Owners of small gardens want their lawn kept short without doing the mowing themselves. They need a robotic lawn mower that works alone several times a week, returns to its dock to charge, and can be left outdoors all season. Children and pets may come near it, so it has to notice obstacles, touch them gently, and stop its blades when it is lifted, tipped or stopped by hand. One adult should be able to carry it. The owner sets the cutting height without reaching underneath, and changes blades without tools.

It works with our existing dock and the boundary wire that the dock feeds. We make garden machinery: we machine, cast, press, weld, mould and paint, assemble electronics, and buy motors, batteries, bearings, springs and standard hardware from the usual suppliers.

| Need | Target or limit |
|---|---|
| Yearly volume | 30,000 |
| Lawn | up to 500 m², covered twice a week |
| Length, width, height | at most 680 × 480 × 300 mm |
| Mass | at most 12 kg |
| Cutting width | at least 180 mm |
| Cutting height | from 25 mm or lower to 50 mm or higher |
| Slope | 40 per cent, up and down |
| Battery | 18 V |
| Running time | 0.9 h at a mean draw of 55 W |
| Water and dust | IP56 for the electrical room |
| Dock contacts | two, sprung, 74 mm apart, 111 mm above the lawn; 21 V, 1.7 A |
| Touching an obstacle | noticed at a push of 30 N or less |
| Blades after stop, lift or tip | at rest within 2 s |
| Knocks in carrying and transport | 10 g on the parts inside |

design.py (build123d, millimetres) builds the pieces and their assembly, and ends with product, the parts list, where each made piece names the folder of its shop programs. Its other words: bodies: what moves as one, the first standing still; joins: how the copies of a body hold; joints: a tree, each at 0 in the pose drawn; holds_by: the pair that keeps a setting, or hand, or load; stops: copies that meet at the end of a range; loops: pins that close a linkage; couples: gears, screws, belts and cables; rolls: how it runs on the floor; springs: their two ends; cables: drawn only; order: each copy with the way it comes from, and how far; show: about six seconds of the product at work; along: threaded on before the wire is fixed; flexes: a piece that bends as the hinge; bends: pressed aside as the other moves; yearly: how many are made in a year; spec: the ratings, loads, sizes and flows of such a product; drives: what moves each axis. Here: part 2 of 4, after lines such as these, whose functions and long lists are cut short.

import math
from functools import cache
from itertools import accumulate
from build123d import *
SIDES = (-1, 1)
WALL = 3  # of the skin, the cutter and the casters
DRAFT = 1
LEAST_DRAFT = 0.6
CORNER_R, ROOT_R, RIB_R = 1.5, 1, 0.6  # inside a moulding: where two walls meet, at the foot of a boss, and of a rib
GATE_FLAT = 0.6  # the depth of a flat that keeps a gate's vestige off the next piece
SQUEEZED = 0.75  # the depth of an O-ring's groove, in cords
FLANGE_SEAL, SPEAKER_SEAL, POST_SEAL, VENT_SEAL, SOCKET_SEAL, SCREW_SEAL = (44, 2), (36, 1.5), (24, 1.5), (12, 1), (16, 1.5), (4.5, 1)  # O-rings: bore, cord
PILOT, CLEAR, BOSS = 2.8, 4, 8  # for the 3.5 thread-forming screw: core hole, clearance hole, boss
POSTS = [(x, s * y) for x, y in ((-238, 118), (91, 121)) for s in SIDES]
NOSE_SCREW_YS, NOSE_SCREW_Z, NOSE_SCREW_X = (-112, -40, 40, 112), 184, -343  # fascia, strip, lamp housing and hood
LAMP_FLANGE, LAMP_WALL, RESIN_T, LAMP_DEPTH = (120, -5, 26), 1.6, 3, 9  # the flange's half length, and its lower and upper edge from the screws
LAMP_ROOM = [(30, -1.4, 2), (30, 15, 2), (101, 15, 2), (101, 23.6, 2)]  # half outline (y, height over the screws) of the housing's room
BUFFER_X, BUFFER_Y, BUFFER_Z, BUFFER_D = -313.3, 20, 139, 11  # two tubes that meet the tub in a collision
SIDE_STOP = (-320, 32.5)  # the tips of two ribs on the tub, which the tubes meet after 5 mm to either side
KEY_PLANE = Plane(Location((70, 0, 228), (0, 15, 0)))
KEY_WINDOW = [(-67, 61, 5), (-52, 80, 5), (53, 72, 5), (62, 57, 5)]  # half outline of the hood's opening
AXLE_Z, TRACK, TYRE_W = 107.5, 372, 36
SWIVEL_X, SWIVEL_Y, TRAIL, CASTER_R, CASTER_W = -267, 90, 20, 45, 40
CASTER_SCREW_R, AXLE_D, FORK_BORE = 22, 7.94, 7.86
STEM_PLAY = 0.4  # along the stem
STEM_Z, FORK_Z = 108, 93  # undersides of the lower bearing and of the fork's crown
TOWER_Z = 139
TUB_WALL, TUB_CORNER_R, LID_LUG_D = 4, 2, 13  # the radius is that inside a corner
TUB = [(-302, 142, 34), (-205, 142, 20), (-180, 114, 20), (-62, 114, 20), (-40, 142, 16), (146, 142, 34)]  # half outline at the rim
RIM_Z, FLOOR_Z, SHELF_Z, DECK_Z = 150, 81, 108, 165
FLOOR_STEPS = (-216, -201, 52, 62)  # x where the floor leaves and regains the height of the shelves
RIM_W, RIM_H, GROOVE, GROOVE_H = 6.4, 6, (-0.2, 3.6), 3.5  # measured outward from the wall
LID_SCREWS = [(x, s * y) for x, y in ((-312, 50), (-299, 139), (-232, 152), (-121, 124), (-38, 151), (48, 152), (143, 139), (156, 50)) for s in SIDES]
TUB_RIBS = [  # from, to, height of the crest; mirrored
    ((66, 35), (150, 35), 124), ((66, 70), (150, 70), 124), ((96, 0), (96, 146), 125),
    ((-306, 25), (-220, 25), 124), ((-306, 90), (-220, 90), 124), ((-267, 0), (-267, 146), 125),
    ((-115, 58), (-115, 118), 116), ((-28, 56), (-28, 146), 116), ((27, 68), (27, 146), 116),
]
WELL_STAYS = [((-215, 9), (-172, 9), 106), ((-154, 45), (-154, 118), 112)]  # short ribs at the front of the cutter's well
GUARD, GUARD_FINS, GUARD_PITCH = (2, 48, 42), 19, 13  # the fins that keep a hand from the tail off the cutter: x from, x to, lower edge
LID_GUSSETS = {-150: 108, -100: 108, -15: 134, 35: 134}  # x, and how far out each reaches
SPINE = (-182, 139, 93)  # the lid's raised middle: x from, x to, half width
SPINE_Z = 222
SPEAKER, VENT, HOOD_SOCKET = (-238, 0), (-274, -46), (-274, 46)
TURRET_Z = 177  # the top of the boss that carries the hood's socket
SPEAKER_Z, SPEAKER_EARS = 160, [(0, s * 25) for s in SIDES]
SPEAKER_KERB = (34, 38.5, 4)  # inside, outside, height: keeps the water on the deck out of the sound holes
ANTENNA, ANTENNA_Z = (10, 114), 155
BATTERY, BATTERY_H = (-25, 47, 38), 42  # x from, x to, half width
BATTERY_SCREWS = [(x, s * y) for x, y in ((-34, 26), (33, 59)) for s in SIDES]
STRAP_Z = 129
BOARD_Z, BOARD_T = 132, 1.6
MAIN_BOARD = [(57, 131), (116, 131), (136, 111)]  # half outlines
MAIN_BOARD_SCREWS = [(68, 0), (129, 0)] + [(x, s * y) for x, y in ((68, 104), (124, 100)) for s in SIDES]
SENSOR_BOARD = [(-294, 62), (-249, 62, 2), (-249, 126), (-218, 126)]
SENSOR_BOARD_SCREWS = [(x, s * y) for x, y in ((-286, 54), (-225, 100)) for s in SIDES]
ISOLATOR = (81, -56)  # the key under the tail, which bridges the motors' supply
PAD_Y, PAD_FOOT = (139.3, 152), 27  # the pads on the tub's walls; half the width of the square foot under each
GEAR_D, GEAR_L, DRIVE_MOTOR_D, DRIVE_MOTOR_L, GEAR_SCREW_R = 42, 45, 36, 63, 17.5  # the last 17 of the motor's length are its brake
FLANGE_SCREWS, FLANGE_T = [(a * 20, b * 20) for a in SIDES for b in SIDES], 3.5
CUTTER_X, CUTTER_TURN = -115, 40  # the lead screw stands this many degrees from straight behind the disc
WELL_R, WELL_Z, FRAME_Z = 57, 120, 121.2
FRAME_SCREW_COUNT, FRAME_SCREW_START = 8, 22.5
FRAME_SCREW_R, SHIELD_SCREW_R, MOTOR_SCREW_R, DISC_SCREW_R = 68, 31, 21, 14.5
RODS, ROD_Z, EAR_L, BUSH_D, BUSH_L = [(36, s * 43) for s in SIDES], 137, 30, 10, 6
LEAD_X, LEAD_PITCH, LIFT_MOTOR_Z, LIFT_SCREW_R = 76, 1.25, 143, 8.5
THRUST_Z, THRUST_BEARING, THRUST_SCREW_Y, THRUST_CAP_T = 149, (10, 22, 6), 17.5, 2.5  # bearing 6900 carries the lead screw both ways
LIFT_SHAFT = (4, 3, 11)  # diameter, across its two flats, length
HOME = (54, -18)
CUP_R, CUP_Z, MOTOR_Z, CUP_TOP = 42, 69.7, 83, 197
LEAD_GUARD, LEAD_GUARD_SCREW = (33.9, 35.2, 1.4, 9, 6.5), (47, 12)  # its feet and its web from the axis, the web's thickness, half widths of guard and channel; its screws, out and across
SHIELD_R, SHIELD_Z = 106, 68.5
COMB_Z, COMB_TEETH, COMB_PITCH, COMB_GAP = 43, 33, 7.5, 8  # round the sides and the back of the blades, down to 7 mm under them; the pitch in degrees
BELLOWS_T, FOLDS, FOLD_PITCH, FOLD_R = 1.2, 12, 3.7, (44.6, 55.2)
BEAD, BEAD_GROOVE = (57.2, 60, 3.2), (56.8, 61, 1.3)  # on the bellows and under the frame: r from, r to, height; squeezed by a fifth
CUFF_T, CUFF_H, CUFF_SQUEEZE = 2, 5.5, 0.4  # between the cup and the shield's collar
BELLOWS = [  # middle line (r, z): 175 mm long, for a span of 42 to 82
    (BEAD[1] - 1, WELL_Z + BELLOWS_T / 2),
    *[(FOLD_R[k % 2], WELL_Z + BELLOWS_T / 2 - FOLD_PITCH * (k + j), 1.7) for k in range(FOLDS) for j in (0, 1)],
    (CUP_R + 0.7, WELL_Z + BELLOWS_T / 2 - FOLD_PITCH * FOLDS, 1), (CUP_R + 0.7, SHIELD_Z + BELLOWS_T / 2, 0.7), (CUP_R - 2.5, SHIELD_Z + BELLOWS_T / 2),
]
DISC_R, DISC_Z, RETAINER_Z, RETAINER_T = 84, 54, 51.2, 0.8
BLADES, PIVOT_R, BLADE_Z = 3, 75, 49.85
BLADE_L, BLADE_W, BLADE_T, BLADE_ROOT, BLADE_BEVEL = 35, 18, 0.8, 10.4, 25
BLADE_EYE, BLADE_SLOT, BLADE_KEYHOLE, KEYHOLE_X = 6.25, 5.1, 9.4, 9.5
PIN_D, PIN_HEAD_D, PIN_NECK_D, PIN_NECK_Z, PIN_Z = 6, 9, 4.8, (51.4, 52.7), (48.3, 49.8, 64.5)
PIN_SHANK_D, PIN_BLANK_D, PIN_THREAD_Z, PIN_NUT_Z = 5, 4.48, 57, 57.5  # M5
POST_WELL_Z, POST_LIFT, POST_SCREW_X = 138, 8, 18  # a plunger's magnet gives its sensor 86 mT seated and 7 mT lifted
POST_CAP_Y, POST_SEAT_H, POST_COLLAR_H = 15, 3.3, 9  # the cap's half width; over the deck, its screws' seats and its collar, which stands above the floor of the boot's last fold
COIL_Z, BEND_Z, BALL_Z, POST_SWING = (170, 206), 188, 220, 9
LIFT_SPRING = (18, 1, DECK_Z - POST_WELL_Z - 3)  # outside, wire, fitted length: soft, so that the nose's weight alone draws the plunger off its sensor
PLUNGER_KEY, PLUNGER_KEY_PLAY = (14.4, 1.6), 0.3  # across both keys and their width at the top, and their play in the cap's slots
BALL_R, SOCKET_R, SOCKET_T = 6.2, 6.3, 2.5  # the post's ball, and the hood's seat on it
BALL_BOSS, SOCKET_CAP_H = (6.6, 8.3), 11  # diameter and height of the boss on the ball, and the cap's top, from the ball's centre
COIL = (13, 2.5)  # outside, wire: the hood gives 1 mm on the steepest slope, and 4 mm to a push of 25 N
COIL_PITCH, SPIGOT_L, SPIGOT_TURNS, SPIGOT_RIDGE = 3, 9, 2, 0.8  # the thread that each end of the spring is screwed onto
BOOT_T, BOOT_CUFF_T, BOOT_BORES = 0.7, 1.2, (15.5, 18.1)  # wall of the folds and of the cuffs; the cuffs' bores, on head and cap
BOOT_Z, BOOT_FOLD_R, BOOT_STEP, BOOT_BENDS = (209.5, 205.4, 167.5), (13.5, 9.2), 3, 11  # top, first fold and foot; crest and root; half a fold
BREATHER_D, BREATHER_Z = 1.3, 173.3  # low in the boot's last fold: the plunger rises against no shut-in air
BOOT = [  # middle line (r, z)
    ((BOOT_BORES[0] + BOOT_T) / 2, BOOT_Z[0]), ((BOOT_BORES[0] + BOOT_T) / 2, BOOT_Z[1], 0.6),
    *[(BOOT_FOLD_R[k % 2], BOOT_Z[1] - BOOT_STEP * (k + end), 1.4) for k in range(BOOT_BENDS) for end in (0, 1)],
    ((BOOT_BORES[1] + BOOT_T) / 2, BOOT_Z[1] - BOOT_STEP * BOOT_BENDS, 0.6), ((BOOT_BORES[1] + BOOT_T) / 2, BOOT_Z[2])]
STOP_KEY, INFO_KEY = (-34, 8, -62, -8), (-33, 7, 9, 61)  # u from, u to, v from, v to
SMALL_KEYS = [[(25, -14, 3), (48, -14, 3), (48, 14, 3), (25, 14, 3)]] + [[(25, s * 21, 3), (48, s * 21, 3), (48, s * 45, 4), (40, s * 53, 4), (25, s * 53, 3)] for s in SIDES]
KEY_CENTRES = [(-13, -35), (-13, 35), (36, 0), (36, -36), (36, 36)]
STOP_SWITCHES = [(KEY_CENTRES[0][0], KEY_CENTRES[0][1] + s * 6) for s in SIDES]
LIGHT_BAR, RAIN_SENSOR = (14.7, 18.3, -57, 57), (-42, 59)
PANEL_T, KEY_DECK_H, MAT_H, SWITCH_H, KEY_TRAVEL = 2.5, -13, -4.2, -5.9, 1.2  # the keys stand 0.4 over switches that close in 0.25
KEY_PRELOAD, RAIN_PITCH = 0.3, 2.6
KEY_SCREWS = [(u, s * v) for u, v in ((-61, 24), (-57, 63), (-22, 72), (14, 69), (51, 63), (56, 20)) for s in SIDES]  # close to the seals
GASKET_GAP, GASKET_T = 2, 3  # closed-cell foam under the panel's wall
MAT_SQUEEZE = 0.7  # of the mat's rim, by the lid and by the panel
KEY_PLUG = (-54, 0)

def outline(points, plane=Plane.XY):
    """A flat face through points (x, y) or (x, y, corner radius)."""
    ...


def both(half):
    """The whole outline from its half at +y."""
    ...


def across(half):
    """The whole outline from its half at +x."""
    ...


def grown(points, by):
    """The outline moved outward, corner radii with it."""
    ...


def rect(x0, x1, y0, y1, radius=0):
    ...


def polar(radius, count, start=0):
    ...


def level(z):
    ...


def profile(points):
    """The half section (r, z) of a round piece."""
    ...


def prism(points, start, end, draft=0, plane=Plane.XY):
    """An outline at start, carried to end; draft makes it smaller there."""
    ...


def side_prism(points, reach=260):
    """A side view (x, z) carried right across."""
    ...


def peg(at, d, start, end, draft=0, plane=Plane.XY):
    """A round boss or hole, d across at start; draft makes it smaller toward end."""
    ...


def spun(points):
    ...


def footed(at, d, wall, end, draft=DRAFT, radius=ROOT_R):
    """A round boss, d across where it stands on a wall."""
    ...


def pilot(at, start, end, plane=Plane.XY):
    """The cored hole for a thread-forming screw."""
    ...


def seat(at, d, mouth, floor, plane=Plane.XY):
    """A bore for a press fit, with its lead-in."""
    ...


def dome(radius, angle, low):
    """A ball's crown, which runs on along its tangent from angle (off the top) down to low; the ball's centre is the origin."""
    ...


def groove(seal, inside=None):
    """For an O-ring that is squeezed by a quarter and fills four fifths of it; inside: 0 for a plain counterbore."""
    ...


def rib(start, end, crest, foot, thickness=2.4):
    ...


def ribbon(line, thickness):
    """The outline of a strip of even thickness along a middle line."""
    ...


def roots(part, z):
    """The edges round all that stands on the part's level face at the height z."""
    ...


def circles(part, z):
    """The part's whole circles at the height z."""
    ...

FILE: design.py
def fork_blank():
    """The caster's fork before its stem and axle holes, about the swivel's axis. The legs' rear edges lean by 3 degrees, as the mould shuts on them."""
    gap, crown = CASTER_W / 2 + 0.4, FORK_Z + 3.5
    lean = lambda z: (z - CASTER_R) * math.tan(math.radians(LEAST_DRAFT))
    front = across([(0, FORK_Z), (gap - lean(FORK_Z), FORK_Z, 3), (gap - lean(30), 30), (gap + 3.8 - lean(30), 30), (gap + 3.8 - lean(crown), crown, 6.5), (0, crown)])
    with BuildPart() as fork:
        extrude(outline([(-13, FORK_Z), (TRAIL - 8, CASTER_R - 9, 9), (TRAIL + 10, CASTER_R - 9, 9), (TRAIL + 7, FORK_Z), (TRAIL + 6.7, crown + 2), (-12.7, crown + 2)], Plane.XZ), amount=30, both=True)
        add(prism(front, -30, 50, plane=Plane.YZ), mode=Mode.INTERSECT)
        add([peg((0, 0), 15, FORK_Z + 1, STEM_Z - 2, DRAFT), peg((0, 0), 15, FORK_Z + 1, FORK_Z - 2, DRAFT)])
        add(prism([(-17, crown - 1), (17, crown - 1), (6, STEM_Z - 4), (-6, STEM_Z - 4)], -1.2, 1.2, plane=Plane.YZ) & side_prism([(-1.2, crown - 2), (1.2, crown - 2), (1, STEM_Z), (-1, STEM_Z)]))
        add(side_prism([(5, crown - 1), (TRAIL + 5, crown - 1), (5, STEM_Z - 4)], 1.2) & prism([(-1.2, crown - 2), (1.2, crown - 2), (1, STEM_Z), (-1, STEM_Z)], 0, 40, plane=Plane.YZ))
    return fork.part


def make_caster_fork():
    with BuildPart() as fork:
        add(fork_blank())
        add([spun(stem_profile()), peg((TRAIL, CASTER_R), FORK_BORE, -40, 40, 0, Plane.XZ)], mode=Mode.SUBTRACT)
    return fork.part


STEM_CLIP_Z = TOWER_Z + STEM_PLAY
AXLE_HALF = CASTER_W / 2 + 4.3  # the fork's half width at the axle


def stem_profile():
    foot, top = FORK_Z - 2, STEM_CLIP_Z + 3
    return [(0, foot), (3.5, foot), (4, foot + 1), (4, STEM_Z - 2), (5.5, STEM_Z - 2), (5.5, STEM_Z), (4, STEM_Z), (4, top - 0.5), (3.5, top), (0, top)]


def make_caster_stem():
    with BuildPart() as stem:
        revolve(profile(stem_profile()), Axis.Z)
        revolve(profile(rect(3.5, 5, STEM_CLIP_Z, STEM_CLIP_Z + 0.95)), Axis.Z, mode=Mode.SUBTRACT)  # groove for DIN 6799 7
    return stem.part


def axle_profile():
    end = AXLE_HALF + 3
    return [(0, -end), (3.4, -end), (AXLE_D / 2, 0.6 - end), (AXLE_D / 2, AXLE_HALF), (6.5, AXLE_HALF), (6.5, AXLE_HALF + 1.8), (5.8, AXLE_HALF + 2.5), (0, AXLE_HALF + 2.5)]


def make_caster_axle():
    with BuildPart() as axle:
        revolve(profile(axle_profile()), Axis.Z)
        revolve(profile(rect(3.5, 5, -AXLE_HALF - 0.95, -AXLE_HALF)), Axis.Z, mode=Mode.SUBTRACT)  # groove for DIN 6799 7
    return axle.part


def make_caster_cap():
    """Stretched by 4% over the swivel's tower, which it seals from the inside of the tub."""
    with BuildPart() as cap:
        revolve(profile([(0, 7.5), (10, 7.5, 1.5), (11, 1.5, 0.5), (15.2, 1.5, 1.5), (15.4, -7), (13.5, -7), (13.4, 0), (9.7, 0, 1), (8.8, 6, 0.5), (0, 6)]), Axis.Z)
    return cap.part


# ---------------------------------------------------------------- chassis

CUTTER = Location((CUTTER_X, 0, 0), (0, 0, CUTTER_TURN))
FRAME_SCREWS = polar(FRAME_SCREW_R, FRAME_SCREW_COUNT, FRAME_SCREW_START)
SPEAKER_SCREWS = [(SPEAKER[0] + u, SPEAKER[1] + v) for u, v in SPEAKER_EARS]
SWIVELS = [(SWIVEL_X, s * SWIVEL_Y) for s in SIDES]
DRIVE_PLANES = [Plane((0, s * PAD_Y[1], AXLE_Z), x_dir=(-s, 0, 0), z_dir=(0, s, 0)) for s in SIDES]


def rim_outline(by):
    return grown(both(TUB), by)


def at_lid_screws():
    """A place at each lid screw, with x toward the tub's wall."""
    wall = outline(both(TUB)).outer_wire()
    ways = [wall.closest_points(Vector(*at))[0] - Vector(*at) for at in LID_SCREWS]
    return [(Plane((*at, 0), x_dir=way, z_dir=(0, 0, 1)).location, way.length) for at, way in zip(LID_SCREWS, ways)]


def tub_body(by):
    """The tub's outside, or with by its room."""
    a, b, c, d = FLOOR_STEPS
    floor = [(-330, 170), (-330, SHELF_Z), (a, SHELF_Z, 8), (b, FLOOR_Z, 8), (c, FLOOR_Z, 8), (d, SHELF_Z, 6), (170, SHELF_Z), (170, 170)]
    with BuildPart() as body:
        add(prism(rim_outline(-by), RIM_Z, FLOOR_Z - 5, 1.5))
        add(side_prism(grown(floor, -by)), mode=Mode.INTERSECT)
        fillet(edges(Select.NEW).filter_by(lambda edge: (edge @ 0.5).Z < RIM_Z - 1), TUB_CORNER_R + TUB_WALL - by)
    return body.part


def tub_blank():
    """The tub before the pads and openings for the drive units."""
    x0, x1, half = BATTERY
    floor = FLOOR_Z + TUB_WALL
    pillars = [(tuple((CUTTER * Pos(*at)).position)[:2], FRAME_Z) for at in FRAME_SCREWS] + [(at, STRAP_Z) for at in BATTERY_SCREWS]
    ribs = lambda lines: [rib((x, -b[1]), b, top, FLOOR_Z) for (x, y), b, top in lines if not y] + [rib((a[0], s * a[1]), (b[0], s * b[1]), top, FLOOR_Z) for a, b, top in lines if a[1] for s in SIDES]
    with BuildPart() as room:
        add(tub_body(TUB_WALL))
        add(peg((CUTTER_X, 0), 2 * WELL_R + 6.5, WELL_Z, FLOOR_Z + 1, -1.5), mode=Mode.SUBTRACT)  # the well for the cutter's bellows
        add([peg(at, 28, TOWER_Z, SHELF_Z + 1, -LEAST_DRAFT) for at in SWIVELS], mode=Mode.SUBTRACT)  # towers with two seats for bearing 608, left as moulded: collar and clip keep a slack one in
        fillet(roots(room, floor) + roots(room, SHELF_Z + TUB_WALL), CORNER_R)
        add(ribs(TUB_RIBS), mode=Mode.SUBTRACT)
        fillet(edges(Select.NEW), RIB_R)
        add(ribs(WELL_STAYS), mode=Mode.SUBTRACT)
    with BuildPart() as tub:
        add([tub_body(0), prism(rim_outline(RIM_W), RIM_Z, RIM_Z - RIM_H, DRAFT)])
        fillet(roots(tub, RIM_Z - RIM_H), TUB_CORNER_R)
        add([prism(rect(-PAD_FOOT, PAD_FOOT, s * (PAD_Y[0] - 10), s * (PAD_Y[0] + 0.5)), FLOOR_Z, FLOOR_Z + 8, -DRAFT) for s in SIDES])
        add([peg(at, 9.5, RIM_Z, RIM_Z - 16, DRAFT) for at in LID_SCREWS])
        for place, reach in at_lid_screws():  # a neck into the rim and a gusset down the wall carry each boss
            gusset = rib((0, 0), (reach + 3, 0), RIM_Z - 30, RIM_Z - 1, WALL - 0.4) & side_prism([(0, RIM_Z), (0, RIM_Z - 15), (3, RIM_Z - 15), (reach + 2, RIM_Z - 29), (reach + 2.5, RIM_Z)])
            add([place * prism(rect(0, reach - 4, -4.5, 4.5), RIM_Z, RIM_Z - RIM_H + 0.5, DRAFT), place * gusset])
        add(room.part, mode=Mode.SUBTRACT)
        add([rib((GUARD[0], y), (GUARD[1], y), GUARD[2], FLOOR_Z + 1) for y in (GUARD_PITCH * (k - GUARD_FINS // 2) for k in range(GUARD_FINS))])
        fillet(edges(Select.NEW), RIB_R)
        add([rib((TUB[0][0] + 2, s * BUFFER_Y), (TUB[0][0] - RIM_W + 0.4, s * BUFFER_Y), BUFFER_Z - 10, RIM_Z - 5, TUB_WALL) for s in SIDES])
        add([prism(rect(SIDE_STOP[0], TUB[0][0] + 2, s * SIDE_STOP[1] - 1.7, s * SIDE_STOP[1] + 1.7), RIM_Z, BUFFER_Z - 8, LEAST_DRAFT) for s in SIDES])
        add(prism(rim_outline(GROOVE[1]), RIM_Z, RIM_Z - GROOVE_H, DRAFT).cut(prism(rim_outline(GROOVE[0] + 0.1), RIM_Z - 5, RIM_Z + 1, DRAFT)), mode=Mode.SUBTRACT)
        fillet(edges(Select.LAST).group_by(Axis.Z)[0], 0.5)
        add([peg(at, 3.35, RIM_Z, RIM_Z - 14, LEAST_DRAFT) for at in LID_SCREWS], mode=Mode.SUBTRACT)
        add(peg((CUTTER_X, 0), 2 * WELL_R, WELL_Z, FLOOR_Z, -1.5), mode=Mode.SUBTRACT)
        fillet(circles(tub, FLOOR_Z), CORNER_R + WALL)
        add([peg(at, 20, TOWER_Z, SHELF_Z, LEAST_DRAFT) for at in SWIVELS] + [seat(at, 21.95, z, z + depth) for at in SWIVELS for z, depth in ((STEM_Z, 7), (TOWER_Z, -7))], mode=Mode.SUBTRACT)
        add([footed(at, BOSS + 2 * (top - floor) * math.tan(math.radians(2)), floor, top, 2) for at, top in pillars])
        add([pilot(at, top, top - 13) for at, top in pillars] + [peg(at, 6.5, FLOOR_Z, top - 15.5, 2) for at, top in pillars], mode=Mode.SUBTRACT)
        add([footed(at, BOSS - 0.6, SHELF_Z + TUB_WALL, BOARD_Z, LEAST_DRAFT) for at in MAIN_BOARD_SCREWS + SENSOR_BOARD_SCREWS])
        add([pilot(at, BOARD_Z, SHELF_Z + 2.5) for at in MAIN_BOARD_SCREWS + SENSOR_BOARD_SCREWS], mode=Mode.SUBTRACT)
        add(prism(rect(x0 - 2.7, x1 + 2.7, -half - 2.7, half + 2.7, 8), floor - 1, floor + 8, DRAFT).cut(prism(rect(x0 - 0.6, x1 + 0.6, -half - 0.6, half + 0.6, 6), floor + 9, floor - 2, DRAFT)))  # the battery's bay
    return tub.part


def drive_opening(plane):
    return peg((0, 0), GEAR_D + 1, 0, -19, LEAST_DRAFT, plane)


def make_tub():
    with BuildPart() as tub:
        add(tub_blank())
        for plane in DRIVE_PLANES:
            depth = PAD_Y[0] - PAD_Y[1]
            add([peg((0, 0), GEAR_D + 9, 0, depth, -DRAFT, plane)] + [peg(at, BOSS - 0.5, 0, depth, -DRAFT, plane) for at in FLANGE_SCREWS])
            add([drive_opening(plane)] + [pilot(at, 0, -11, plane) for at in FLANGE_SCREWS], mode=Mode.SUBTRACT)
        add([peg(ISOLATOR, 16.2, SHELF_Z - 1, SHELF_Z + TUB_WALL + 1), Pos(*ISOLATOR, SHELF_Z + TUB_WALL - SQUEEZED * SOCKET_SEAL[1]) * groove(SOCKET_SEAL, 0)], mode=Mode.SUBTRACT)
    return tub.part


def make_lid_seal():
    """Drawn free: the lid squeezes it by a fifth."""
    middle = sum(GROOVE) / 2
    with BuildPart() as seal:
        extrude(outline(rim_outline(middle + 1.25), level(RIM_Z - GROOVE_H)), amount=GROOVE_H + 0.8)
        extrude(outline(rim_outline(middle - 1.25), level(RIM_Z - GROOVE_H)), amount=GROOVE_H + 0.8, mode=Mode.SUBTRACT)
    return seal.part


def on_keys(at, h):
    return KEY_PLANE.from_local_coords((*at, h))

def make_lid():
    x0, x1, half = SPINE
    kerb_inside, kerb_outside, kerb_h = SPEAKER_KERB
    inside = -TUB_WALL - 0.3

    def spine(by):
        peak, tail = on_keys((-82, 0), KEY_DECK_H), on_keys((90, 0), KEY_DECK_H)
        top = [(x0 - 10, 140), (x0 - 10, SPINE_Z - 18), (x0 + 12, SPINE_Z, 20), (peak.X, peak.Z, 8), (tail.X, tail.Z), (tail.X, 140)]
        with BuildPart() as body:
            add(prism(grown(rect(x0, x1, -half, half, 22), -by), DECK_Z - 1 - by - (1 if by else 0), 250, 3))
            add(side_prism(grown(top, -by)), mode=Mode.INTERSECT)
            fillet(edges(Select.NEW), CORNER_R if by else 2 * CORNER_R)
        return body.part

    cap_screws = [(x + s * POST_SCREW_X, y) for x, y in POSTS for s in SIDES]
    plug = on_keys(KEY_PLUG, KEY_DECK_H)
    with BuildPart() as room:
        add(prism(rim_outline(inside - 2.4), RIM_Z - 3, DECK_Z - TUB_WALL, 2))
        fillet(edges().group_by(Axis.Z)[-1], CORNER_R)
        add(spine(TUB_WALL))
        fillet(edges(Select.NEW), TUB_CORNER_R)
    with BuildPart() as lid:
        add([prism(rim_outline(RIM_W), RIM_Z, RIM_Z + TUB_WALL, 2), prism(rim_outline(inside), RIM_Z + 1, DECK_Z, 2), prism(rim_outline(inside), RIM_Z + 1, RIM_Z - 3, 2), spine(0)])
        fillet(roots(lid, RIM_Z + TUB_WALL) + roots(lid, DECK_Z), CORNER_R)
        add([peg(at, LID_LUG_D, RIM_Z, RIM_Z + TUB_WALL, 2) for at in LID_SCREWS])
        for place, reach in at_lid_screws():  # each lug lies between two gussets
            add(place * prism(rect(0, reach - 4, 0.2 - LID_LUG_D / 2, LID_LUG_D / 2 - 0.2), RIM_Z, RIM_Z + TUB_WALL, 2))
            add([place * (rib((0, s * 5.1), (reach + 7, s * 5.1), DECK_Z, RIM_Z + 1, 1.6) & side_prism([(0.5, RIM_Z + 2), (reach + 6, DECK_Z - 1), (reach + 6, RIM_Z + 2)])) for s in SIDES])
        add(footed(HOOD_SOCKET, 32, DECK_Z, TURRET_Z, 2, CORNER_R))
        add([prism([(s * (half - 3), DECK_Z - 1), (s * reach, DECK_Z - 1), (s * reach, DECK_Z + 2), (s * (half - 3), DECK_Z + 36)], x - 2, x + 2, plane=Plane.YZ) & rib((x, -140), (x, 140), DECK_Z + 37, DECK_Z - 2, 2) for x, reach in LID_GUSSETS.items() for s in SIDES])
        add([room.part, peg(HOOD_SOCKET, 25, DECK_Z - TUB_WALL - 1, TURRET_Z - TUB_WALL, 2)], mode=Mode.SUBTRACT)
        add([peg(at, 4.8, RIM_Z, RIM_Z + TUB_WALL, LEAST_DRAFT) for at in LID_SCREWS], mode=Mode.SUBTRACT)
        add([footed(at, 25.9, DECK_Z - TUB_WALL, POST_WELL_Z - 2.5, DRAFT, CORNER_R) for at in POSTS] + [peg(at, BOSS - 0.5, DECK_Z - 1, DECK_Z - 14, DRAFT) for at in cap_screws])
        add([peg(at, 21.4, DECK_Z, POST_WELL_Z, DRAFT) for at in POSTS] + [pilot(at, DECK_Z, DECK_Z - 12) for at in cap_screws], mode=Mode.SUBTRACT)
        add([Pos(*at, DECK_Z - SQUEEZED * POST_SEAL[1]) * groove(POST_SEAL) for at in POSTS], mode=Mode.SUBTRACT)
        add([peg(SPEAKER, 43.5, DECK_Z - 1, SPEAKER_Z, DRAFT), peg(ANTENNA, BOSS - 0.5, DECK_Z - 1, ANTENNA_Z, DRAFT)] + [peg(at, BOSS - 0.5, DECK_Z - 1, z, DRAFT) for at in SPEAKER_SCREWS for z in (SPEAKER_Z, DECK_Z + 6)])
        add(peg(SPEAKER, kerb_outside, DECK_Z, DECK_Z + kerb_h, DRAFT).cut(peg(SPEAKER, kerb_inside, DECK_Z, DECK_Z + kerb_h, -DRAFT)))
        add([Pos(*SPEAKER, SPEAKER_Z) * groove(SPEAKER_SEAL), Pos(*VENT, DECK_Z - SQUEEZED * VENT_SEAL[1]) * groove(VENT_SEAL, 0), Pos(*HOOD_SOCKET, TURRET_Z - TUB_WALL) * groove(SOCKET_SEAL, 0)], mode=Mode.SUBTRACT)
        add([peg(SPEAKER, 33.4, SPEAKER_Z, DECK_Z - 2, DRAFT), pilot(ANTENNA, ANTENNA_Z, DECK_Z - 0.9)] + [pilot(at, SPEAKER_Z, DECK_Z + 4) for at in SPEAKER_SCREWS], mode=Mode.SUBTRACT)
        add([peg((SPEAKER[0] + u, SPEAKER[1] + v), 5, DECK_Z - 4, DECK_Z) for u, v in [(0, 0), *polar(7, 6), *polar(14, 12)]], mode=Mode.SUBTRACT)
        add([peg(VENT, 12.2, DECK_Z - TUB_WALL, DECK_Z), peg(HOOD_SOCKET, 16.2, TURRET_Z - TUB_WALL, TURRET_Z)], mode=Mode.SUBTRACT)
        add([peg(tuple(p)[:2], 4.9, p.Z - 4, p.Z + 4) for p in (on_keys(at, KEY_DECK_H - TUB_WALL / 2) for at in KEY_SCREWS)], mode=Mode.SUBTRACT)
        add(prism(rect(plug.X - 8, plug.X + 8, -18, 18, 2), plug.Z - 8, plug.Z + 6, DRAFT), mode=Mode.SUBTRACT)
    return lid.part


def make_battery_strap():
    (front, inner), (rear, outer) = BATTERY_SCREWS[1], BATTERY_SCREWS[3]
    with BuildPart() as strap:
        extrude(outline(both([(front - 6, inner + 6, 5), (rear - 30, outer - 17, 10), (rear - 4, outer + 6, 4), (rear + 7, outer + 6, 5)]), level(STRAP_Z)), amount=2.5)
        add([prism(rect(front + 7, rear, v - 0.9, v + 0.9), STRAP_Z + 2, STRAP_Z + 7, DRAFT) for v in (-22, 0, 22)] + [prism(rect(rear - 0.9, rear + 0.9, 9 - outer, outer - 9), STRAP_Z + 2, STRAP_Z + 7.5, DRAFT)])
        add([peg(at, CLEAR, STRAP_Z, STRAP_Z + 3) for at in BATTERY_SCREWS], mode=Mode.SUBTRACT)
    return strap.part


PAD, PAD_T = rect(-20, 35, -30, 30, 4), 3


def make_battery_pad():
    """Drawn free: the strap squeezes it by a third."""
    with BuildPart() as pad:
        extrude(outline(PAD), amount=PAD_T)
    return pad.part


def make_drive_flange():
    """Carries the gearmotor and a 12 x 22 x 7 shaft seal, and closes the tub on an O-ring. Both rings of bearing 6801 are bonded, and the shaft lines it up while the compound sets."""
    with BuildPart() as flange:
        extrude(outline(rect(-26, 26, -26, 26, 6)), amount=FLANGE_T, taper=2)
        add(peg((0, 0), 27.4, 1, 14.3, DRAFT))
        add([seat((0, 0), 21.2, 0, 5.15), peg((0, 0), 19, 0, 8), seat((0, 0), 21.75, 14.3, 7)], mode=Mode.SUBTRACT)
        add(groove(FLANGE_SEAL), mode=Mode.SUBTRACT)
        add([peg(at, CLEAR, 0, FLANGE_T) for at in FLANGE_SCREWS] + [peg(at, 4.3, 0, FLANGE_T) for at in polar(GEAR_SCREW_R, 4)], mode=Mode.SUBTRACT)
        add([Pos(*at) * groove(SCREW_SEAL, 0) for at in polar(GEAR_SCREW_R, 4)], mode=Mode.SUBTRACT)
    return flange.part


# ---------------------------------------------------------------- cutter, about the disc's axis, with the lead screw on +x


THRUST_TOP = THRUST_Z + THRUST_BEARING[2]
THRUST_SCREWS = [(0, s * THRUST_SCREW_Y) for s in SIDES]  # from the lead screw
LEAD_GUARD_SCREWS = [(s * LEAD_GUARD_SCREW[1], -LEAD_GUARD_SCREW[0]) for s in SIDES]


def make_cutter_frame():
    """Presses the bellows' bead on the tub's well, and carries the guide rods, the height motor and the lead screw's bearing."""
    top, deck, bore = FRAME_Z + WALL, LIFT_MOTOR_Z + WALL, THRUST_BEARING[1] - 0.05
    bosses, middle = [(LEAD_X + u, v) for u, v in THRUST_SCREWS], (BEAD[0] + BEAD[1]) / 2
    with BuildPart() as frame:
        with BuildSketch(level(FRAME_Z)):
            Circle(WELL_R + 8)
            with PolarLocations(FRAME_SCREW_R - 5, FRAME_SCREW_COUNT, FRAME_SCREW_START):
                SlotCenterToCenter(10, 11)
            add(outline(both([(50, 30), (LEAD_X + 5, 23, 6), (LEAD_X + 16.5, 9, 8)])))
        extrude(amount=WALL)
        add([peg((0, 0), 96.5, top - 1, top + 7, DRAFT), spun([(middle - 1.3, top - 1), (middle + 1.3, top - 1), (middle + 1.15, top + 6), (middle - 1.15, top + 6)])])
        fillet(edges(Select.NEW), CORNER_R)
        add([footed((LEAD_X, 0), 29.5, top, THRUST_TOP), peg(HOME, 10.5, top - 1, top + 8, DRAFT)])
        add([peg(at, 14, top - 1, ROD_Z, DRAFT) for at in RODS] + [rib((0.8 * x, 0.8 * y), (0.92 * x, 0.92 * y), top + 6.5, top - 1, 5) for x, y in RODS])
        add([peg(at, BOSS, THRUST_TOP, top - 1, -DRAFT) for at in bosses])
        add([peg((0, 0), 91.5, FRAME_Z, top + 8, DRAFT), peg((LEAD_X, 0), 24, FRAME_Z, LIFT_MOTOR_Z, DRAFT), peg((LEAD_X, 0), 12.1, LIFT_MOTOR_Z, deck)], mode=Mode.SUBTRACT)
        pads = [Rot(0, 0, 90 * k) * prism(rect(bore / 2 - 1.7, bore, -2.5, 2.5), deck, THRUST_Z) for k in range(4)]  # under the outer ring, between the motor's screws
        add(Pos(LEAD_X, 0) * seat((0, 0), bore, THRUST_TOP, deck).cut(*pads), mode=Mode.SUBTRACT)
        add([pilot(at, THRUST_TOP, THRUST_TOP - 12) for at in bosses] + [peg(at, 5, FRAME_Z, THRUST_TOP - 14.5, DRAFT) for at in bosses], mode=Mode.SUBTRACT)
        add([peg((LEAD_X + u, v), 2.8, LIFT_MOTOR_Z, deck) for u, v in polar(LIFT_SCREW_R, 4, 45)], mode=Mode.SUBTRACT)
        add([seat(at, 7, ROD_Z, ROD_Z - 8) for at in RODS] + [peg(at, 6.5, ROD_Z - 7, ROD_Z - 12.5, DRAFT) for at in RODS] + [seat(HOME, 6.1, top + 8, top + 2)], mode=Mode.SUBTRACT)
        add([spun(rect(*BEAD_GROOVE[:2], FRAME_Z, FRAME_Z + BEAD_GROOVE[2]))] + [peg(at, CLEAR, FRAME_Z, top) for at in FRAME_SCREWS], mode=Mode.SUBTRACT)
    return frame.part


def make_bearing_cap():
    """Holds the outer ring of the lead screw's bearing down."""
    with BuildPart() as cap:
        extrude(outline(across([(5, -THRUST_SCREW_Y - 5, 3), (14.5, -6, 8), (14.5, 6, 8), (5, THRUST_SCREW_Y + 5, 3)])), amount=THRUST_CAP_T)
        add([peg((0, 0), THRUST_BEARING[1] - 3, 0, THRUST_CAP_T)] + [peg(at, CLEAR, 0, THRUST_CAP_T) for at in THRUST_SCREWS], mode=Mode.SUBTRACT)
    return cap.part


def cup_blank():
    """As moulded. The first ear guides; the second has a slot, which only keeps the cup from turning, so that the rods' pitch needn't be true."""
    under_arm, floor = CUP_TOP - WALL, MOTOR_Z - 4
    rod_x, rod_y = RODS[1]
    with BuildPart() as cup:
        add(peg((0, 0), 2 * CUP_R, CUP_Z, CUP_TOP - 1, -LEAST_DRAFT))
        with BuildSketch(level(under_arm)):
            Circle(CUP_R + 4.5)
            add(outline(across([(LEAD_GUARD_SCREW[1] + 5.5, -LEAD_GUARD_SCREW[0] - 5, 4), (LEAD_GUARD_SCREW[1] + 5.5, 0)])))
            add(outline(both([(rod_x - 22, rod_y - 10), (rod_x - 4, rod_y + 15, 10), (LEAD_X + 15, 9, 9)])))
        extrude(amount=WALL)
        add([peg(at, 15.5, under_arm + 1, CUP_TOP - EAR_L, LEAST_DRAFT) for at in RODS])
        fillet(circles(cup, under_arm), CORNER_R)
        add([peg((LEAD_X, 0), 18, CUP_TOP - 1, CUP_TOP + 5, DRAFT), peg(HOME, 10, under_arm + 1, under_arm - 4, DRAFT)])
        add([prism([(CUP_R + 1, s * 12 - 1), (LEAD_X - 5, s * 6 - 1), (LEAD_X - 5, s * 6 + 1), (CUP_R + 1, s * 12 + 1)], CUP_TOP - 1, CUP_TOP + 4.5, DRAFT) for s in SIDES])
        add([peg(at, BOSS - 1, under_arm + 1, CUP_TOP - 9, DRAFT) for at in LEAD_GUARD_SCREWS])
        add([peg((0, 0), 2 * CUP_R - 5.4, MOTOR_Z, CUP_TOP, -LEAST_DRAFT), peg((0, 0), 2 * CUP_R - 5.4, CUP_Z, floor, DRAFT)], mode=Mode.SUBTRACT)
        add([peg((0, 0), 28, floor + 1, floor - 7, DRAFT)] + [peg(at, BOSS, floor + 1, SHIELD_Z, DRAFT) for at in polar(SHIELD_SCREW_R, 4, 45)])
        fillet(circles(cup, MOTOR_Z) + circles(cup, floor), ROOT_R)
        add([seat((0, 0), 21.75, floor - 7, floor), peg((0, 0), 14, floor, MOTOR_Z)] + [peg(at, 4.3, floor, MOTOR_Z) for at in polar(MOTOR_SCREW_R, 4)], mode=Mode.SUBTRACT)  # seat for an 8 x 22 x 7 shaft seal
        add([Pos(*at, MOTOR_Z - SQUEEZED * SCREW_SEAL[1]) * groove(SCREW_SEAL, 0) for at in polar(MOTOR_SCREW_R, 4)], mode=Mode.SUBTRACT)
        add([pilot(at, SHIELD_Z, SHIELD_Z + 12) for at in polar(SHIELD_SCREW_R, 4, 45)] + [pilot(at, CUP_TOP, CUP_TOP - 9) for at in LEAD_GUARD_SCREWS], mode=Mode.SUBTRACT)
        add([peg(RODS[0], BUSH_D - 0.4, CUP_TOP, CUP_TOP - EAR_L, LEAST_DRAFT), peg(RODS[0], BUSH_D + 0.8, CUP_TOP, CUP_TOP - 2, 30), peg(RODS[0], BUSH_D + 0.8, CUP_TOP - EAR_L, CUP_TOP - EAR_L + 2, 30)], mode=Mode.SUBTRACT)
        add(Pos(*RODS[1]) * prism(rect(-4.35, 4.35, -5, 5, 3.8), CUP_TOP, CUP_TOP - EAR_L, LEAST_DRAFT), mode=Mode.SUBTRACT)
        add([seat((LEAD_X, 0), 11.95, under_arm, CUP_TOP + 5), seat(HOME, 6.1, under_arm - 4, under_arm - 1)], mode=Mode.SUBTRACT)
    return cup.part


def make_cutter_cup():
    with BuildPart() as cup:
        add(cup_blank())
        add(peg(RODS[0], BUSH_D, CUP_TOP, CUP_TOP - EAR_L), mode=Mode.SUBTRACT)  # reamed H7, for the two wrapped bushes
    return cup.part


def make_lead_guard():
    """A channel that holds the motor's flat lead against the cup's wall, 1.2 mm off the rotor, and grips it at the top. Its feet stand between that wall and the stator. It lies on -x."""
    foot, web, thick, half, channel = LEAD_GUARD
    out, over = LEAD_GUARD_SCREW
    lean = lambda z: (z - MOTOR_Z) * math.tan(math.radians(LEAST_DRAFT))
    inside = lambda gap: peg((0, 0), 2 * (CUP_R - 2.7 - gap), MOTOR_Z, CUP_TOP + 5, -LEAST_DRAFT)
    behind = lambda r, y, top: side_prism([(-r, MOTOR_Z), (-r - lean(top), top), (-60, top), (-60, MOTOR_Z)], y)
    root, tip, top = -web - lean(CUP_TOP) + 2, -out - 5, CUP_TOP + 2.5
    with BuildPart() as guard:
        add(behind(web, half, CUP_TOP + 1) & inside(0.1))
        add(prism(rect(-half + 0.2, half - 0.2, MOTOR_Z + 0.2, MOTOR_Z + 7.5), -web - 1, -foot, plane=Plane.YZ))
        add(side_prism([(root, CUP_TOP), (root, top + 0.1), (tip, top - 0.06), (tip, CUP_TOP + 0.16)]) & prism(both([(root, over + 5.5), (tip, over + 5.2)]), CUP_TOP - 1, top + 1) & behind(web, 30, top + 1))
        grip = prism(rect(-channel, channel, CUP_TOP - 8, CUP_TOP - 5), -web, -45, plane=Plane.YZ) & inside(1.8)
        add((behind(web + thick, channel, top + 1) & prism(both([(-web, channel - 0.1), (-60, channel + 0.2)]), MOTOR_Z, top + 1)).cut(grip), mode=Mode.SUBTRACT)
        add(prism(rect(-4.3, 4.3, MOTOR_Z - 1, MOTOR_Z + 8.3), -41, -30, -4, Plane.YZ), mode=Mode.SUBTRACT)  # over the stator's outlet
        add(spun([(CUP_R - 3.8 - ROOT_R, MOTOR_Z - 1), (CUP_R, MOTOR_Z - 1), (CUP_R, MOTOR_Z + 2.8 + ROOT_R)]), mode=Mode.SUBTRACT)  # clears the radius in the cup's corner
        add([prism([(2.2 - out, s * over - 1.9, 1.5), (2.2 - out, s * over + 1.9, 1.5), (tip - 1, s * over + 2.1), (tip - 1, s * over - 2.1)], CUP_TOP - 1, top + 1) for s in SIDES], mode=Mode.SUBTRACT)
    return guard.part


def make_bellows():
    """Bead and cuff are drawn free."""
    with BuildPart() as bellows:
        revolve(profile(ribbon(BELLOWS, BELLOWS_T)), Axis.Z)
        revolve(profile(rect(*BEAD[:2], WELL_Z, WELL_Z + BEAD[2])), Axis.Z)
        revolve(profile([(CUP_R + 0.4, CUP_Z), (CUP_R + CUFF_T, CUP_Z + 1), (CUP_R + CUFF_T, SHIELD_Z + CUFF_H), (CUP_R + 0.4, SHIELD_Z + CUFF_H + 1)]), Axis.Z)
    return bellows.part


def make_shield():
    """Its collar squeezes the bellows' cuff on the cup. Its comb guards the blades in their own plane at every height, and is open to the front, where the grass comes in."""
    middle, collar, top = SHIELD_Z - 1.25, CUP_R + CUFF_T - CUFF_SQUEEZE, SHIELD_Z + CUFF_H
    gap = prism(across([(COMB_GAP / 2 + 0.6, COMB_Z - 1), (COMB_GAP / 2, DISC_Z)]), SHIELD_R - 8, SHIELD_R + 8, plane=Plane.YZ)
    last = COMB_PITCH * (COMB_TEETH - 1) / 2 + 1.5
    with BuildPart() as shield:
        revolve(profile(ribbon([(24, middle), (84, middle, 12), (SHIELD_R - 2, 60, 4), (SHIELD_R, COMB_Z)], 2.5)), Axis.Z)
        revolve(profile([(collar - 0.05, middle), (collar + 2.2, middle), (collar + 2.05, top), (collar + 0.6, top), (collar + 0.05, top - 1)]), Axis.Z)
        add([peg(at, CLEAR, 60, 70) for at in polar(SHIELD_SCREW_R, 4, 45)], mode=Mode.SUBTRACT)
        add([Rot(0, 0, COMB_PITCH * (k + 1 - COMB_TEETH / 2) - CUTTER_TURN) * gap for k in range(COMB_TEETH - 1)], mode=Mode.SUBTRACT)
        add(Rot(0, 0, -CUTTER_TURN) * prism(both([(0, 0), *polar(2 * SHIELD_R, 1, last), (-2 * SHIELD_R, SHIELD_R)]), COMB_Z - 1, DISC_Z, 3), mode=Mode.SUBTRACT)
    return shield.part


SCREW_COLLAR, SCREW_SEAT_L, SCREW_THREAD, SCREW_BLANK_D = (12, 2.5), 11, (13.5, 68.5), 7.2  # the thread runs 2 mm past the nut at the lowest cut
SCREW_GROOVE = (9.6, 8.6, 9.7)  # for DIN 471 10 x 1: diameter, from, to
SCREW_SOCKET = (LIFT_SHAFT[1] + 0.1, LIFT_SHAFT[0] + 0.1, 0.4, 8.2)  # across, along, corner radius, deep
NUT_D, NUT_L, NUT_FLANGE_D, NUT_FLANGE_T = 12, 11, 16, 2
NUT_GROOVE = (11.5, 8.2, 9.3)  # for DIN 471 12 x 1: diameter, from, to


def lead_screw_blank(stock=0):
    (collar, shoulder), r, shank = SCREW_COLLAR, THRUST_BEARING[0] / 2 + stock, SCREW_BLANK_D / 2
    return [(0, 0), (collar / 2 - 0.3, 0), (collar / 2, 0.3), (collar / 2, shoulder), (r, shoulder), (r, SCREW_SEAT_L), (shank, SCREW_SEAT_L + 1), (shank, SCREW_THREAD[1]), (0, SCREW_THREAD[1])]


def make_lead_screw():
    """M8, rolled. Collar and circlip hold it in its bearing; its socket slides on the flats of the motor's shaft, which so takes no thrust."""
    wide, long, corner, deep = SCREW_SOCKET
    with BuildPart() as screw:
        revolve(profile(lead_screw_blank()), Axis.Z)
        add(peg((0, 0), 8, *SCREW_THREAD))
        revolve(profile(rect(SCREW_GROOVE[0] / 2, SCREW_COLLAR[0], *SCREW_GROOVE[1:])), Axis.Z, mode=Mode.SUBTRACT)
        extrude(outline(rect(-wide / 2, wide / 2, -long / 2, long / 2, corner)), amount=deep, mode=Mode.SUBTRACT)
    return screw.part


def make_lead_nut():
    """Tapped M8. Its knurl keeps it from turning in the cup's arm, which lies between its flange and a ring."""
    with BuildPart() as nut:
        revolve(profile([(4, -NUT_FLANGE_T), (NUT_FLANGE_D / 2, -NUT_FLANGE_T), (NUT_FLANGE_D / 2, 0), (NUT_D / 2, 0), (NUT_D / 2, NUT_L - 0.5), (NUT_D / 2 - 0.5, NUT_L), (4, NUT_L)]), Axis.Z)
        revolve(profile(rect(NUT_GROOVE[0] / 2, NUT_D, *NUT_GROOVE[1:])), Axis.Z, mode=Mode.SUBTRACT)
    return nut.part


HUB_Z = (RETAINER_Z + 0.8, RETAINER_Z + RETAINER_T + WALL, RETAINER_Z + RETAINER_T + WALL + 5, 70)  # foot of the pilot, flange from and to, top
HUB_D, HUB_FLANGE_D, HUB_HOLE_D = 16, 40, 4.3
SHAFT_END_Z = HUB_Z[0] + 3  # the floor of the hub's bore


def hub_bore(start, end):
    """For the motor's 8 mm shaft with its flat."""
    return peg((0, 0), 8.04, start, end).cut(prism(rect(3.02, 6, -6, 6), start, end))


def make_disc_hub():
    """The screw draws the floor of its bore against the whole end face of the shaft."""
    with BuildPart() as hub:
        add([peg((0, 0), HUB_D, HUB_Z[0], HUB_Z[3]), peg((0, 0), HUB_FLANGE_D, *HUB_Z[1:3])])
        add([hub_bore(SHAFT_END_Z, HUB_Z[3]), peg((0, 0), HUB_HOLE_D, HUB_Z[0], SHAFT_END_Z)] + [peg(at, 4, *HUB_Z[1:3]) for at in polar(DISC_SCREW_R, BLADES)], mode=Mode.SUBTRACT)  # M4
    return hub.part


def make_disc():
    low = RETAINER_Z + RETAINER_T + WALL / 2
    with BuildPart() as disc:
        revolve(profile(ribbon([(HUB_D / 2 + 0.1, low), (23, low, 6), (33, DISC_Z + WALL / 2, 6), (DISC_R, DISC_Z + WALL / 2)], WALL)), Axis.Z)
        revolve(profile([(DISC_R - 2.2, DISC_Z + 1), (DISC_R, DISC_Z + WALL), (DISC_R - 0.1, DISC_Z + 6.5), (DISC_R - 2, DISC_Z + 6.5)]), Axis.Z)
        add([peg(at, 14.5, DISC_Z + 1, PIN_NUT_Z, DRAFT) for at in polar(PIVOT_R, BLADES)])
        add([Rot(0, 0, 60 * k) * prism(rect(34, PIVOT_R - 6.8 if k % 2 == 0 else DISC_R - 1, -1, 1), DISC_Z + 1, DISC_Z + 6, DRAFT) for k in range(6)])
        add([seat(at, PIN_SHANK_D - 0.05, DISC_Z, PIN_NUT_Z) for at in polar(PIVOT_R, BLADES)] + [peg(at, 4.3, 50, 56) for at in polar(DISC_SCREW_R, BLADES)], mode=Mode.SUBTRACT)
    return disc.part


def retainer_outline():
    """Three arms, each of which ends over a blade."""
    arm = [(17, -12, 12), (PIVOT_R - 14, -6, 10), (PIVOT_R - 6, -8.5, 6), (PIVOT_R + 8, -8.5, 7), (PIVOT_R + 8, 8.5, 7), (PIVOT_R - 6, 8.5, 6), (PIVOT_R - 14, 6, 10), (17, 12, 12)]
    return [(*tuple(Vector(x, y).rotate(Axis.Z, 360 * k / BLADES))[:2], r) for k in range(BLADES) for x, y, r in arm]


RETAINER_HOLES = [((0, 0), HUB_D + 0.4)] + [(at, 4.5) for at in polar(DISC_SCREW_R, BLADES)] + [(at, PIN_HEAD_D + 0.6) for at in polar(PIVOT_R, BLADES)]


def make_retainer():
    """Keeps the blades down on the shoulders of their pins; a thumb pushes it aside with 3 N to change one."""
    with BuildPart() as retainer:
        extrude(outline(retainer_outline()), amount=RETAINER_T)
        add([peg(at, d, 0, RETAINER_T) for at, d in RETAINER_HOLES], mode=Mode.SUBTRACT)
    return retainer.part


def pin_blank():
    foot, _, top = PIN_Z
    head, shank, tail = PIN_HEAD_D / 2, PIN_SHANK_D / 2, PIN_BLANK_D / 2
    return [(0, foot), (head - 0.5, foot), (head, foot + 0.5), (head, DISC_Z), (shank, DISC_Z), (shank, PIN_THREAD_Z - 0.4), (tail, PIN_THREAD_Z), (tail, top), (0, top)]


def make_blade_pin():
    """A lock nut draws its collar against the disc, and its knurl keeps it from turning. The blade swings on the hardened journal, and its slot passes only the neck."""
    with BuildPart() as pin:
        revolve(profile(pin_blank()), Axis.Z)
        add(peg((0, 0), PIN_SHANK_D, PIN_THREAD_Z, PIN_Z[2]))  # M5, rolled
        revolve(profile(rect(PIN_D / 2, PIN_HEAD_D, PIN_Z[1], PIN_NECK_Z[0])), Axis.Z, mode=Mode.SUBTRACT)
        revolve(profile(rect(PIN_NECK_D / 2, PIN_HEAD_D, *PIN_NECK_Z)), Axis.Z, mode=Mode.SUBTRACT)
    return pin.part


def make_blade():
    half, bevel = BLADE_W / 2, BLADE_T / math.tan(math.radians(BLADE_BEVEL))
    with BuildPart() as blade:
        with BuildSketch():
            add(outline(rect(-BLADE_ROOT, BLADE_L - BLADE_ROOT, -half, half, 1)))
            Circle(BLADE_EYE / 2, mode=Mode.SUBTRACT)
            with Locations((KEYHOLE_X, 0)):
                Circle(BLADE_KEYHOLE / 2, mode=Mode.SUBTRACT)
            with Locations((KEYHOLE_X / 2, 0)):
                Rectangle(KEYHOLE_X, BLADE_SLOT, mode=Mode.SUBTRACT)
        extrude(amount=BLADE_T)
        for s in SIDES:  # both long edges cut, as the disc turns both ways
            extrude(outline([(s * (half + bevel), -BLADE_T), (s * (half - 2 * bevel), 2 * BLADE_T), (s * (half + bevel), 2 * BLADE_T)], Plane.YZ), amount=BLADE_L, both=True, mode=Mode.SUBTRACT)
    return blade.part


# ---------------------------------------------------------------- hood posts, about their own axis

SPIGOT_R = COIL[0] / 2 - COIL[1] + 0.02  # the end coils close on it
THREAD_Z = (COIL_Z[0] + COIL_PITCH / 2, COIL_Z[1] - COIL_PITCH * (SPIGOT_TURNS + 0.5))  # where the threads of plunger and head begin


def coil_thread(start, turns, play=0):
    """The ridge that lies between the spring's end coils."""
    crest = SPIGOT_R + SPIGOT_RIDGE + play
    section = profile([(SPIGOT_R - 0.3, -0.9 - play), (crest, -0.25 - play), (crest, 0.25 + play), (SPIGOT_R - 0.3, 0.9 + play)])
    turn = Solid.sweep(section, Wire([Edge.make_helix(COIL_PITCH, COIL_PITCH, SPIGOT_R)]), is_frenet=True)
    return [Pos(0, 0, start + COIL_PITCH * k) * turn for k in range(turns)]


def plunger_keys(foot, play=0):
    """Two keys that slide in the cap, and hold the plunger while its spring and the hood's screw are turned."""
    reach, half = (size / 2 + play for size in PLUNGER_KEY)
    return [prism(rect(-half, half, *sorted((s * SPIGOT_R, s * reach))), COIL_Z[0], foot, -LEAST_DRAFT) for s in SIDES]


def plunger_blank():
    foot, seat = POST_WELL_Z, COIL_Z[0]
    top = seat + SPIGOT_L
    with BuildPart() as plunger:
        revolve(profile([(3.05, foot), (10, foot), (9.9, foot + 3), (5.6, foot + 3), (5.33, seat), (SPIGOT_R, seat), (SPIGOT_R, top - 0.6), (SPIGOT_R - 0.6, top), (0, top), (0, seat + 4), (1.7, seat + 4), (2.6, foot + 3), (3.05, foot + 3)]), Axis.Z)
        add(plunger_keys(foot + 3))
        add(side_prism([(10 - GATE_FLAT, foot), (11, foot), (11, foot + 3), (9.9 - GATE_FLAT, foot + 3)], 10), mode=Mode.SUBTRACT)  # flat for the gate
    return plunger.part


def make_plunger():
    with BuildPart() as plunger:
        add(plunger_blank())
        add(coil_thread(THREAD_Z[0], SPIGOT_TURNS))
    return plunger.part


def make_post_cap():
    stop = POST_WELL_Z + 3 + POST_LIFT
    with BuildPart() as cap:
        extrude(outline(both([(-POST_SCREW_X - 5, 4, 3), (-5, POST_CAP_Y, 10), (5, POST_CAP_Y, 10), (POST_SCREW_X + 5, 4, 3)]), level(DECK_Z)), amount=2.5)
        add([peg((0, 0), 14.8, DECK_Z + 1, stop, LEAST_DRAFT), peg((0, 0), 19.2, DECK_Z + 1, DECK_Z + POST_COLLAR_H, DRAFT)])
        add([peg((0, 0), 11.5, stop, DECK_Z + 3, LEAST_DRAFT), peg((0, 0), 16, DECK_Z + POST_COLLAR_H, DECK_Z + 2.5, DRAFT)], mode=Mode.SUBTRACT)
        add([peg((s * POST_SCREW_X, 0), BOSS, DECK_Z + 1, DECK_Z + POST_SEAT_H, DRAFT) for s in SIDES])
        add([peg((s * POST_SCREW_X, 0), CLEAR, DECK_Z, DECK_Z + POST_SEAT_H) for s in SIDES], mode=Mode.SUBTRACT)
        add(plunger_keys(stop, PLUNGER_KEY_PLAY), mode=Mode.SUBTRACT)
    return cap.part


def coil(outside, wire, length):
    with BuildPart() as spring:
        revolve(profile(rect(outside / 2 - wire, outside / 2, 0, length)), Axis.Z)
    return spring.part


def make_lift_spring():
    return coil(*LIFT_SPRING)


def make_collision_spring():
    with BuildPart() as spring:
        add(coil(*COIL, COIL_Z[1] - COIL_Z[0]))
        for start in (THREAD_Z[0] - COIL_PITCH, THREAD_Z[1]):
            add(coil_thread(start - COIL_Z[0], SPIGOT_TURNS + 1, 0.05), mode=Mode.SUBTRACT)
    return spring.part

def head_blank():
    """Its collar reaches past the boot's cuff, so that parting line and gate lie free."""
    seat, collar, top = COIL_Z[1], BOOT[0][1] + 1.7, BALL_Z + BALL_BOSS[1]
    foot, boss = seat - SPIGOT_L, BALL_BOSS[0] / 2
    with BuildPart() as head:
        revolve(profile([(0, foot), (SPIGOT_R - 0.6, foot), (SPIGOT_R, foot + 0.6), (SPIGOT_R, seat), (8.2, seat), (8.3, collar), (boss + 0.2, collar), (boss, top - 0.5), (boss - 0.5, top), (0, top)]), Axis.Z)
        add(Pos(0, 0, BALL_Z) * dome(BALL_R, 90 - DRAFT, seat + 1 - BALL_Z))
        add([pilot((0, 0), top, top - 12), peg((0, 0), 4.4, foot, top - 14, LEAST_DRAFT)], mode=Mode.SUBTRACT)
    return head.part


def make_post_head():
    """The ball that the hood sits on. Its boss reaches through the hood's seat."""
    with BuildPart() as head:
        add(head_blank())
        add(coil_thread(THREAD_Z[1], SPIGOT_TURNS))
    return head.part


def make_socket_cap():
    """Screwed on the ball's boss over the hood's seat, which swings between the two; so the mower can be carried by its hood."""
    with BuildPart() as cap:
        revolve(profile([(CLEAR / 2, 6.6), (6.55, 6.6), (6.4, 7.8), (4.2, SOCKET_CAP_H), (CLEAR / 2, SOCKET_CAP_H)]), Axis.Z)
        add(dome(SOCKET_R + SOCKET_T + 0.1, 80, 0) & peg((0, 0), 20, 0, BALL_BOSS[1]), mode=Mode.SUBTRACT)
    return cap.part


def make_boot():
    """Thin folds that follow the lift with little force, between thick cuffs that grip head and cap."""
    with BuildPart() as boot:
        revolve(profile(ribbon(BOOT, BOOT_T)), Axis.Z)
        for (r, end), (_, fold, _) in ((BOOT[0], BOOT[1]), (BOOT[-1], BOOT[-2])):
            outside, face = r - BOOT_T / 2 + BOOT_CUFF_T, fold + math.copysign(BOOT_T / 2, end - fold)
            revolve(profile([(r, fold), (r, end), (outside, end), (outside, face, 0.5), (outside + 1, face), (outside + 1, fold)]), Axis.Z)
        add(peg((0, BREATHER_Z), BREATHER_D, BOOT_FOLD_R[0] - 2, BOOT_FOLD_R[0] + 1, plane=Plane.YZ), mode=Mode.SUBTRACT)
    return boot.part


# ---------------------------------------------------------------- keys, in the coordinates of the key panel


def key_outline(by):
    return grown(both(KEY_WINDOW), by)


def soft_keys():
    return [rect(*INFO_KEY, 4), *SMALL_KEYS]


def make_key_panel():
    board, foot = KEY_DECK_H + BOARD_T, KEY_DECK_H + GASKET_GAP
    with BuildPart() as panel:
        extrude(outline(key_outline(6.7), level(foot)), amount=-foot, taper=DRAFT)
        extrude(outline(key_outline(4.2), level(foot)), amount=-foot - PANEL_T, taper=DRAFT, mode=Mode.SUBTRACT)
        add([peg(at, BOSS - 0.5, -1, board, DRAFT) for at in KEY_SCREWS])
        fillet(edges().filter_by_position(Axis.Z, -PANEL_T - 0.1, 0.1 - PANEL_T).filter_by(Plane.XY), ROOT_R)
        add([pilot(at, board, -1.3) for at in KEY_SCREWS] + [peg(RAIN_SENSOR, 5.15, -3, 0)], mode=Mode.SUBTRACT)
        add([prism(grown(key, 0.3), -PANEL_T, 0) for key in (rect(*STOP_KEY, 4), *soft_keys())] + [prism(grown(rect(*LIGHT_BAR, 1), 0.1), -PANEL_T, 0)], mode=Mode.SUBTRACT)
    return panel.part


GASKET = key_outline(7), key_outline(3.7)


def make_panel_gasket():
    """Drawn free: the panel's wall squeezes it by a third."""
    with BuildPart() as gasket:
        extrude(outline(GASKET[0]), amount=GASKET_T)
        extrude(outline(GASKET[1]), amount=GASKET_T, mode=Mode.SUBTRACT)
    return gasket.part


def make_key_mat():
    """Four keys on one translucent sheet, whose rim seals the panel to the lid. Four feet stop the stop key on the board."""
    under_sheet = MAT_H - 1.2
    with BuildPart() as mat:
        extrude(outline(key_outline(3.6), level(KEY_DECK_H - MAT_SQUEEZE)), amount=-KEY_DECK_H - PANEL_T + 2 * MAT_SQUEEZE)
        extrude(outline(key_outline(1.4), level(KEY_DECK_H - 1)), amount=under_sheet - KEY_DECK_H + 1, mode=Mode.SUBTRACT)
        extrude(outline(key_outline(1.4), level(MAT_H)), amount=4, mode=Mode.SUBTRACT)
        add([prism(key, MAT_H - 0.5, 3, 3) for key in soft_keys()])
        fillet(edges().group_by(Axis.Z)[-1], 1.2)
        add([prism(grown(key, -1.6), under_sheet, 1.2, 3) for key in soft_keys()], mode=Mode.SUBTRACT)
        add([peg(at, 5, 1.5, SWITCH_H, DRAFT) for at in KEY_CENTRES[1:]] + [peg(at, 7, MAT_H - 0.5, SWITCH_H + KEY_PRELOAD) for at in STOP_SWITCHES])
        add([peg(at, 6, MAT_H - 0.5, KEY_DECK_H + BOARD_T + KEY_TRAVEL, DRAFT) for at in grown(rect(*STOP_KEY), -1)])
        add([peg(at, BOSS - 0.95, under_sheet, MAT_H) for at in KEY_SCREWS] + [peg(RAIN_SENSOR, 4.7, under_sheet, MAT_H)], mode=Mode.SUBTRACT)
    return mat.part


def make_stop_key():
    key = rect(*STOP_KEY, 4)
    with BuildPart() as stop:
        add(prism(key, MAT_H + 1, 5.5, LEAST_DRAFT))
        fillet(edges().group_by(Axis.Z)[-1], 2)
        extrude(outline(grown(key, 2), level(MAT_H)), amount=-MAT_H - PANEL_T)
        add(prism(grown(key, -1.8), MAT_H, 3.5, DRAFT), mode=Mode.SUBTRACT)
        add([peg(at, 6, 4, MAT_H - KEY_PRELOAD, DRAFT).cut(pilot(at, MAT_H - KEY_PRELOAD, 3)) for at in STOP_SWITCHES])  # they preload the mat
        fillet(edges().filter_by(Plane.XY).filter_by_position(Axis.Z, 3.4, 3.6), ROOT_R)
    return stop.part


def make_light_bar():
    with BuildPart() as bar:
        extrude(outline(grown(rect(*LIGHT_BAR, 1), 1.5), level(MAT_H)), amount=-MAT_H - PANEL_T)
        extrude(outline(rect(*LIGHT_BAR, 1), level(-PANEL_T)), amount=PANEL_T + 0.4, taper=DRAFT)
    return bar.part


# ---------------------------------------------------------------- boards, contacts and sensor sleeves


def board(shape, holes):
    with BuildPart() as bare:
        extrude(outline(shape), amount=BOARD_T)
        add([peg(at, CLEAR, 0, BOARD_T) for at in holes], mode=Mode.SUBTRACT)
    return bare.part


def make_main_board():
    return board(both(MAIN_BOARD), MAIN_BOARD_SCREWS)


def make_sensor_board():
    return board(both(SENSOR_BOARD), SENSOR_BOARD_SCREWS)


def make_key_board():
    return board(key_outline(0), KEY_SCREWS)


def lamp_outline(by):
    return grown(across(LAMP_ROOM), by)


def light_board_outline():
    return lamp_outline(-0.2)


def make_light_board():
    """Its parts' side faces the strip."""
    return board(light_board_outline(), [])


def make_lamp_housing():
    """A clear tray. The light board lies on a step in it, and resin closes its back over the board and the ends of all leads."""
    half, low, high = LAMP_FLANGE
    with BuildPart() as housing:
        extrude(outline(rect(-half, half, low, high, 2)), amount=LAMP_WALL)
        add(prism(lamp_outline(LAMP_WALL), LAMP_WALL / 2, LAMP_DEPTH, DRAFT))
        fillet(roots(housing, LAMP_WALL), RIB_R)
        add([prism(lamp_outline(0), 0, RESIN_T + BOARD_T, DRAFT), prism(lamp_outline(-0.8), RESIN_T, LAMP_DEPTH - 2, DRAFT)], mode=Mode.SUBTRACT)
        fillet(edges(Select.LAST).group_by(Axis.Z)[-1], LAMP_WALL / 2)
        add([peg((v, 0), CLEAR, 0, LAMP_WALL) for v in NOSE_SCREW_YS], mode=Mode.SUBTRACT)
    return housing.part
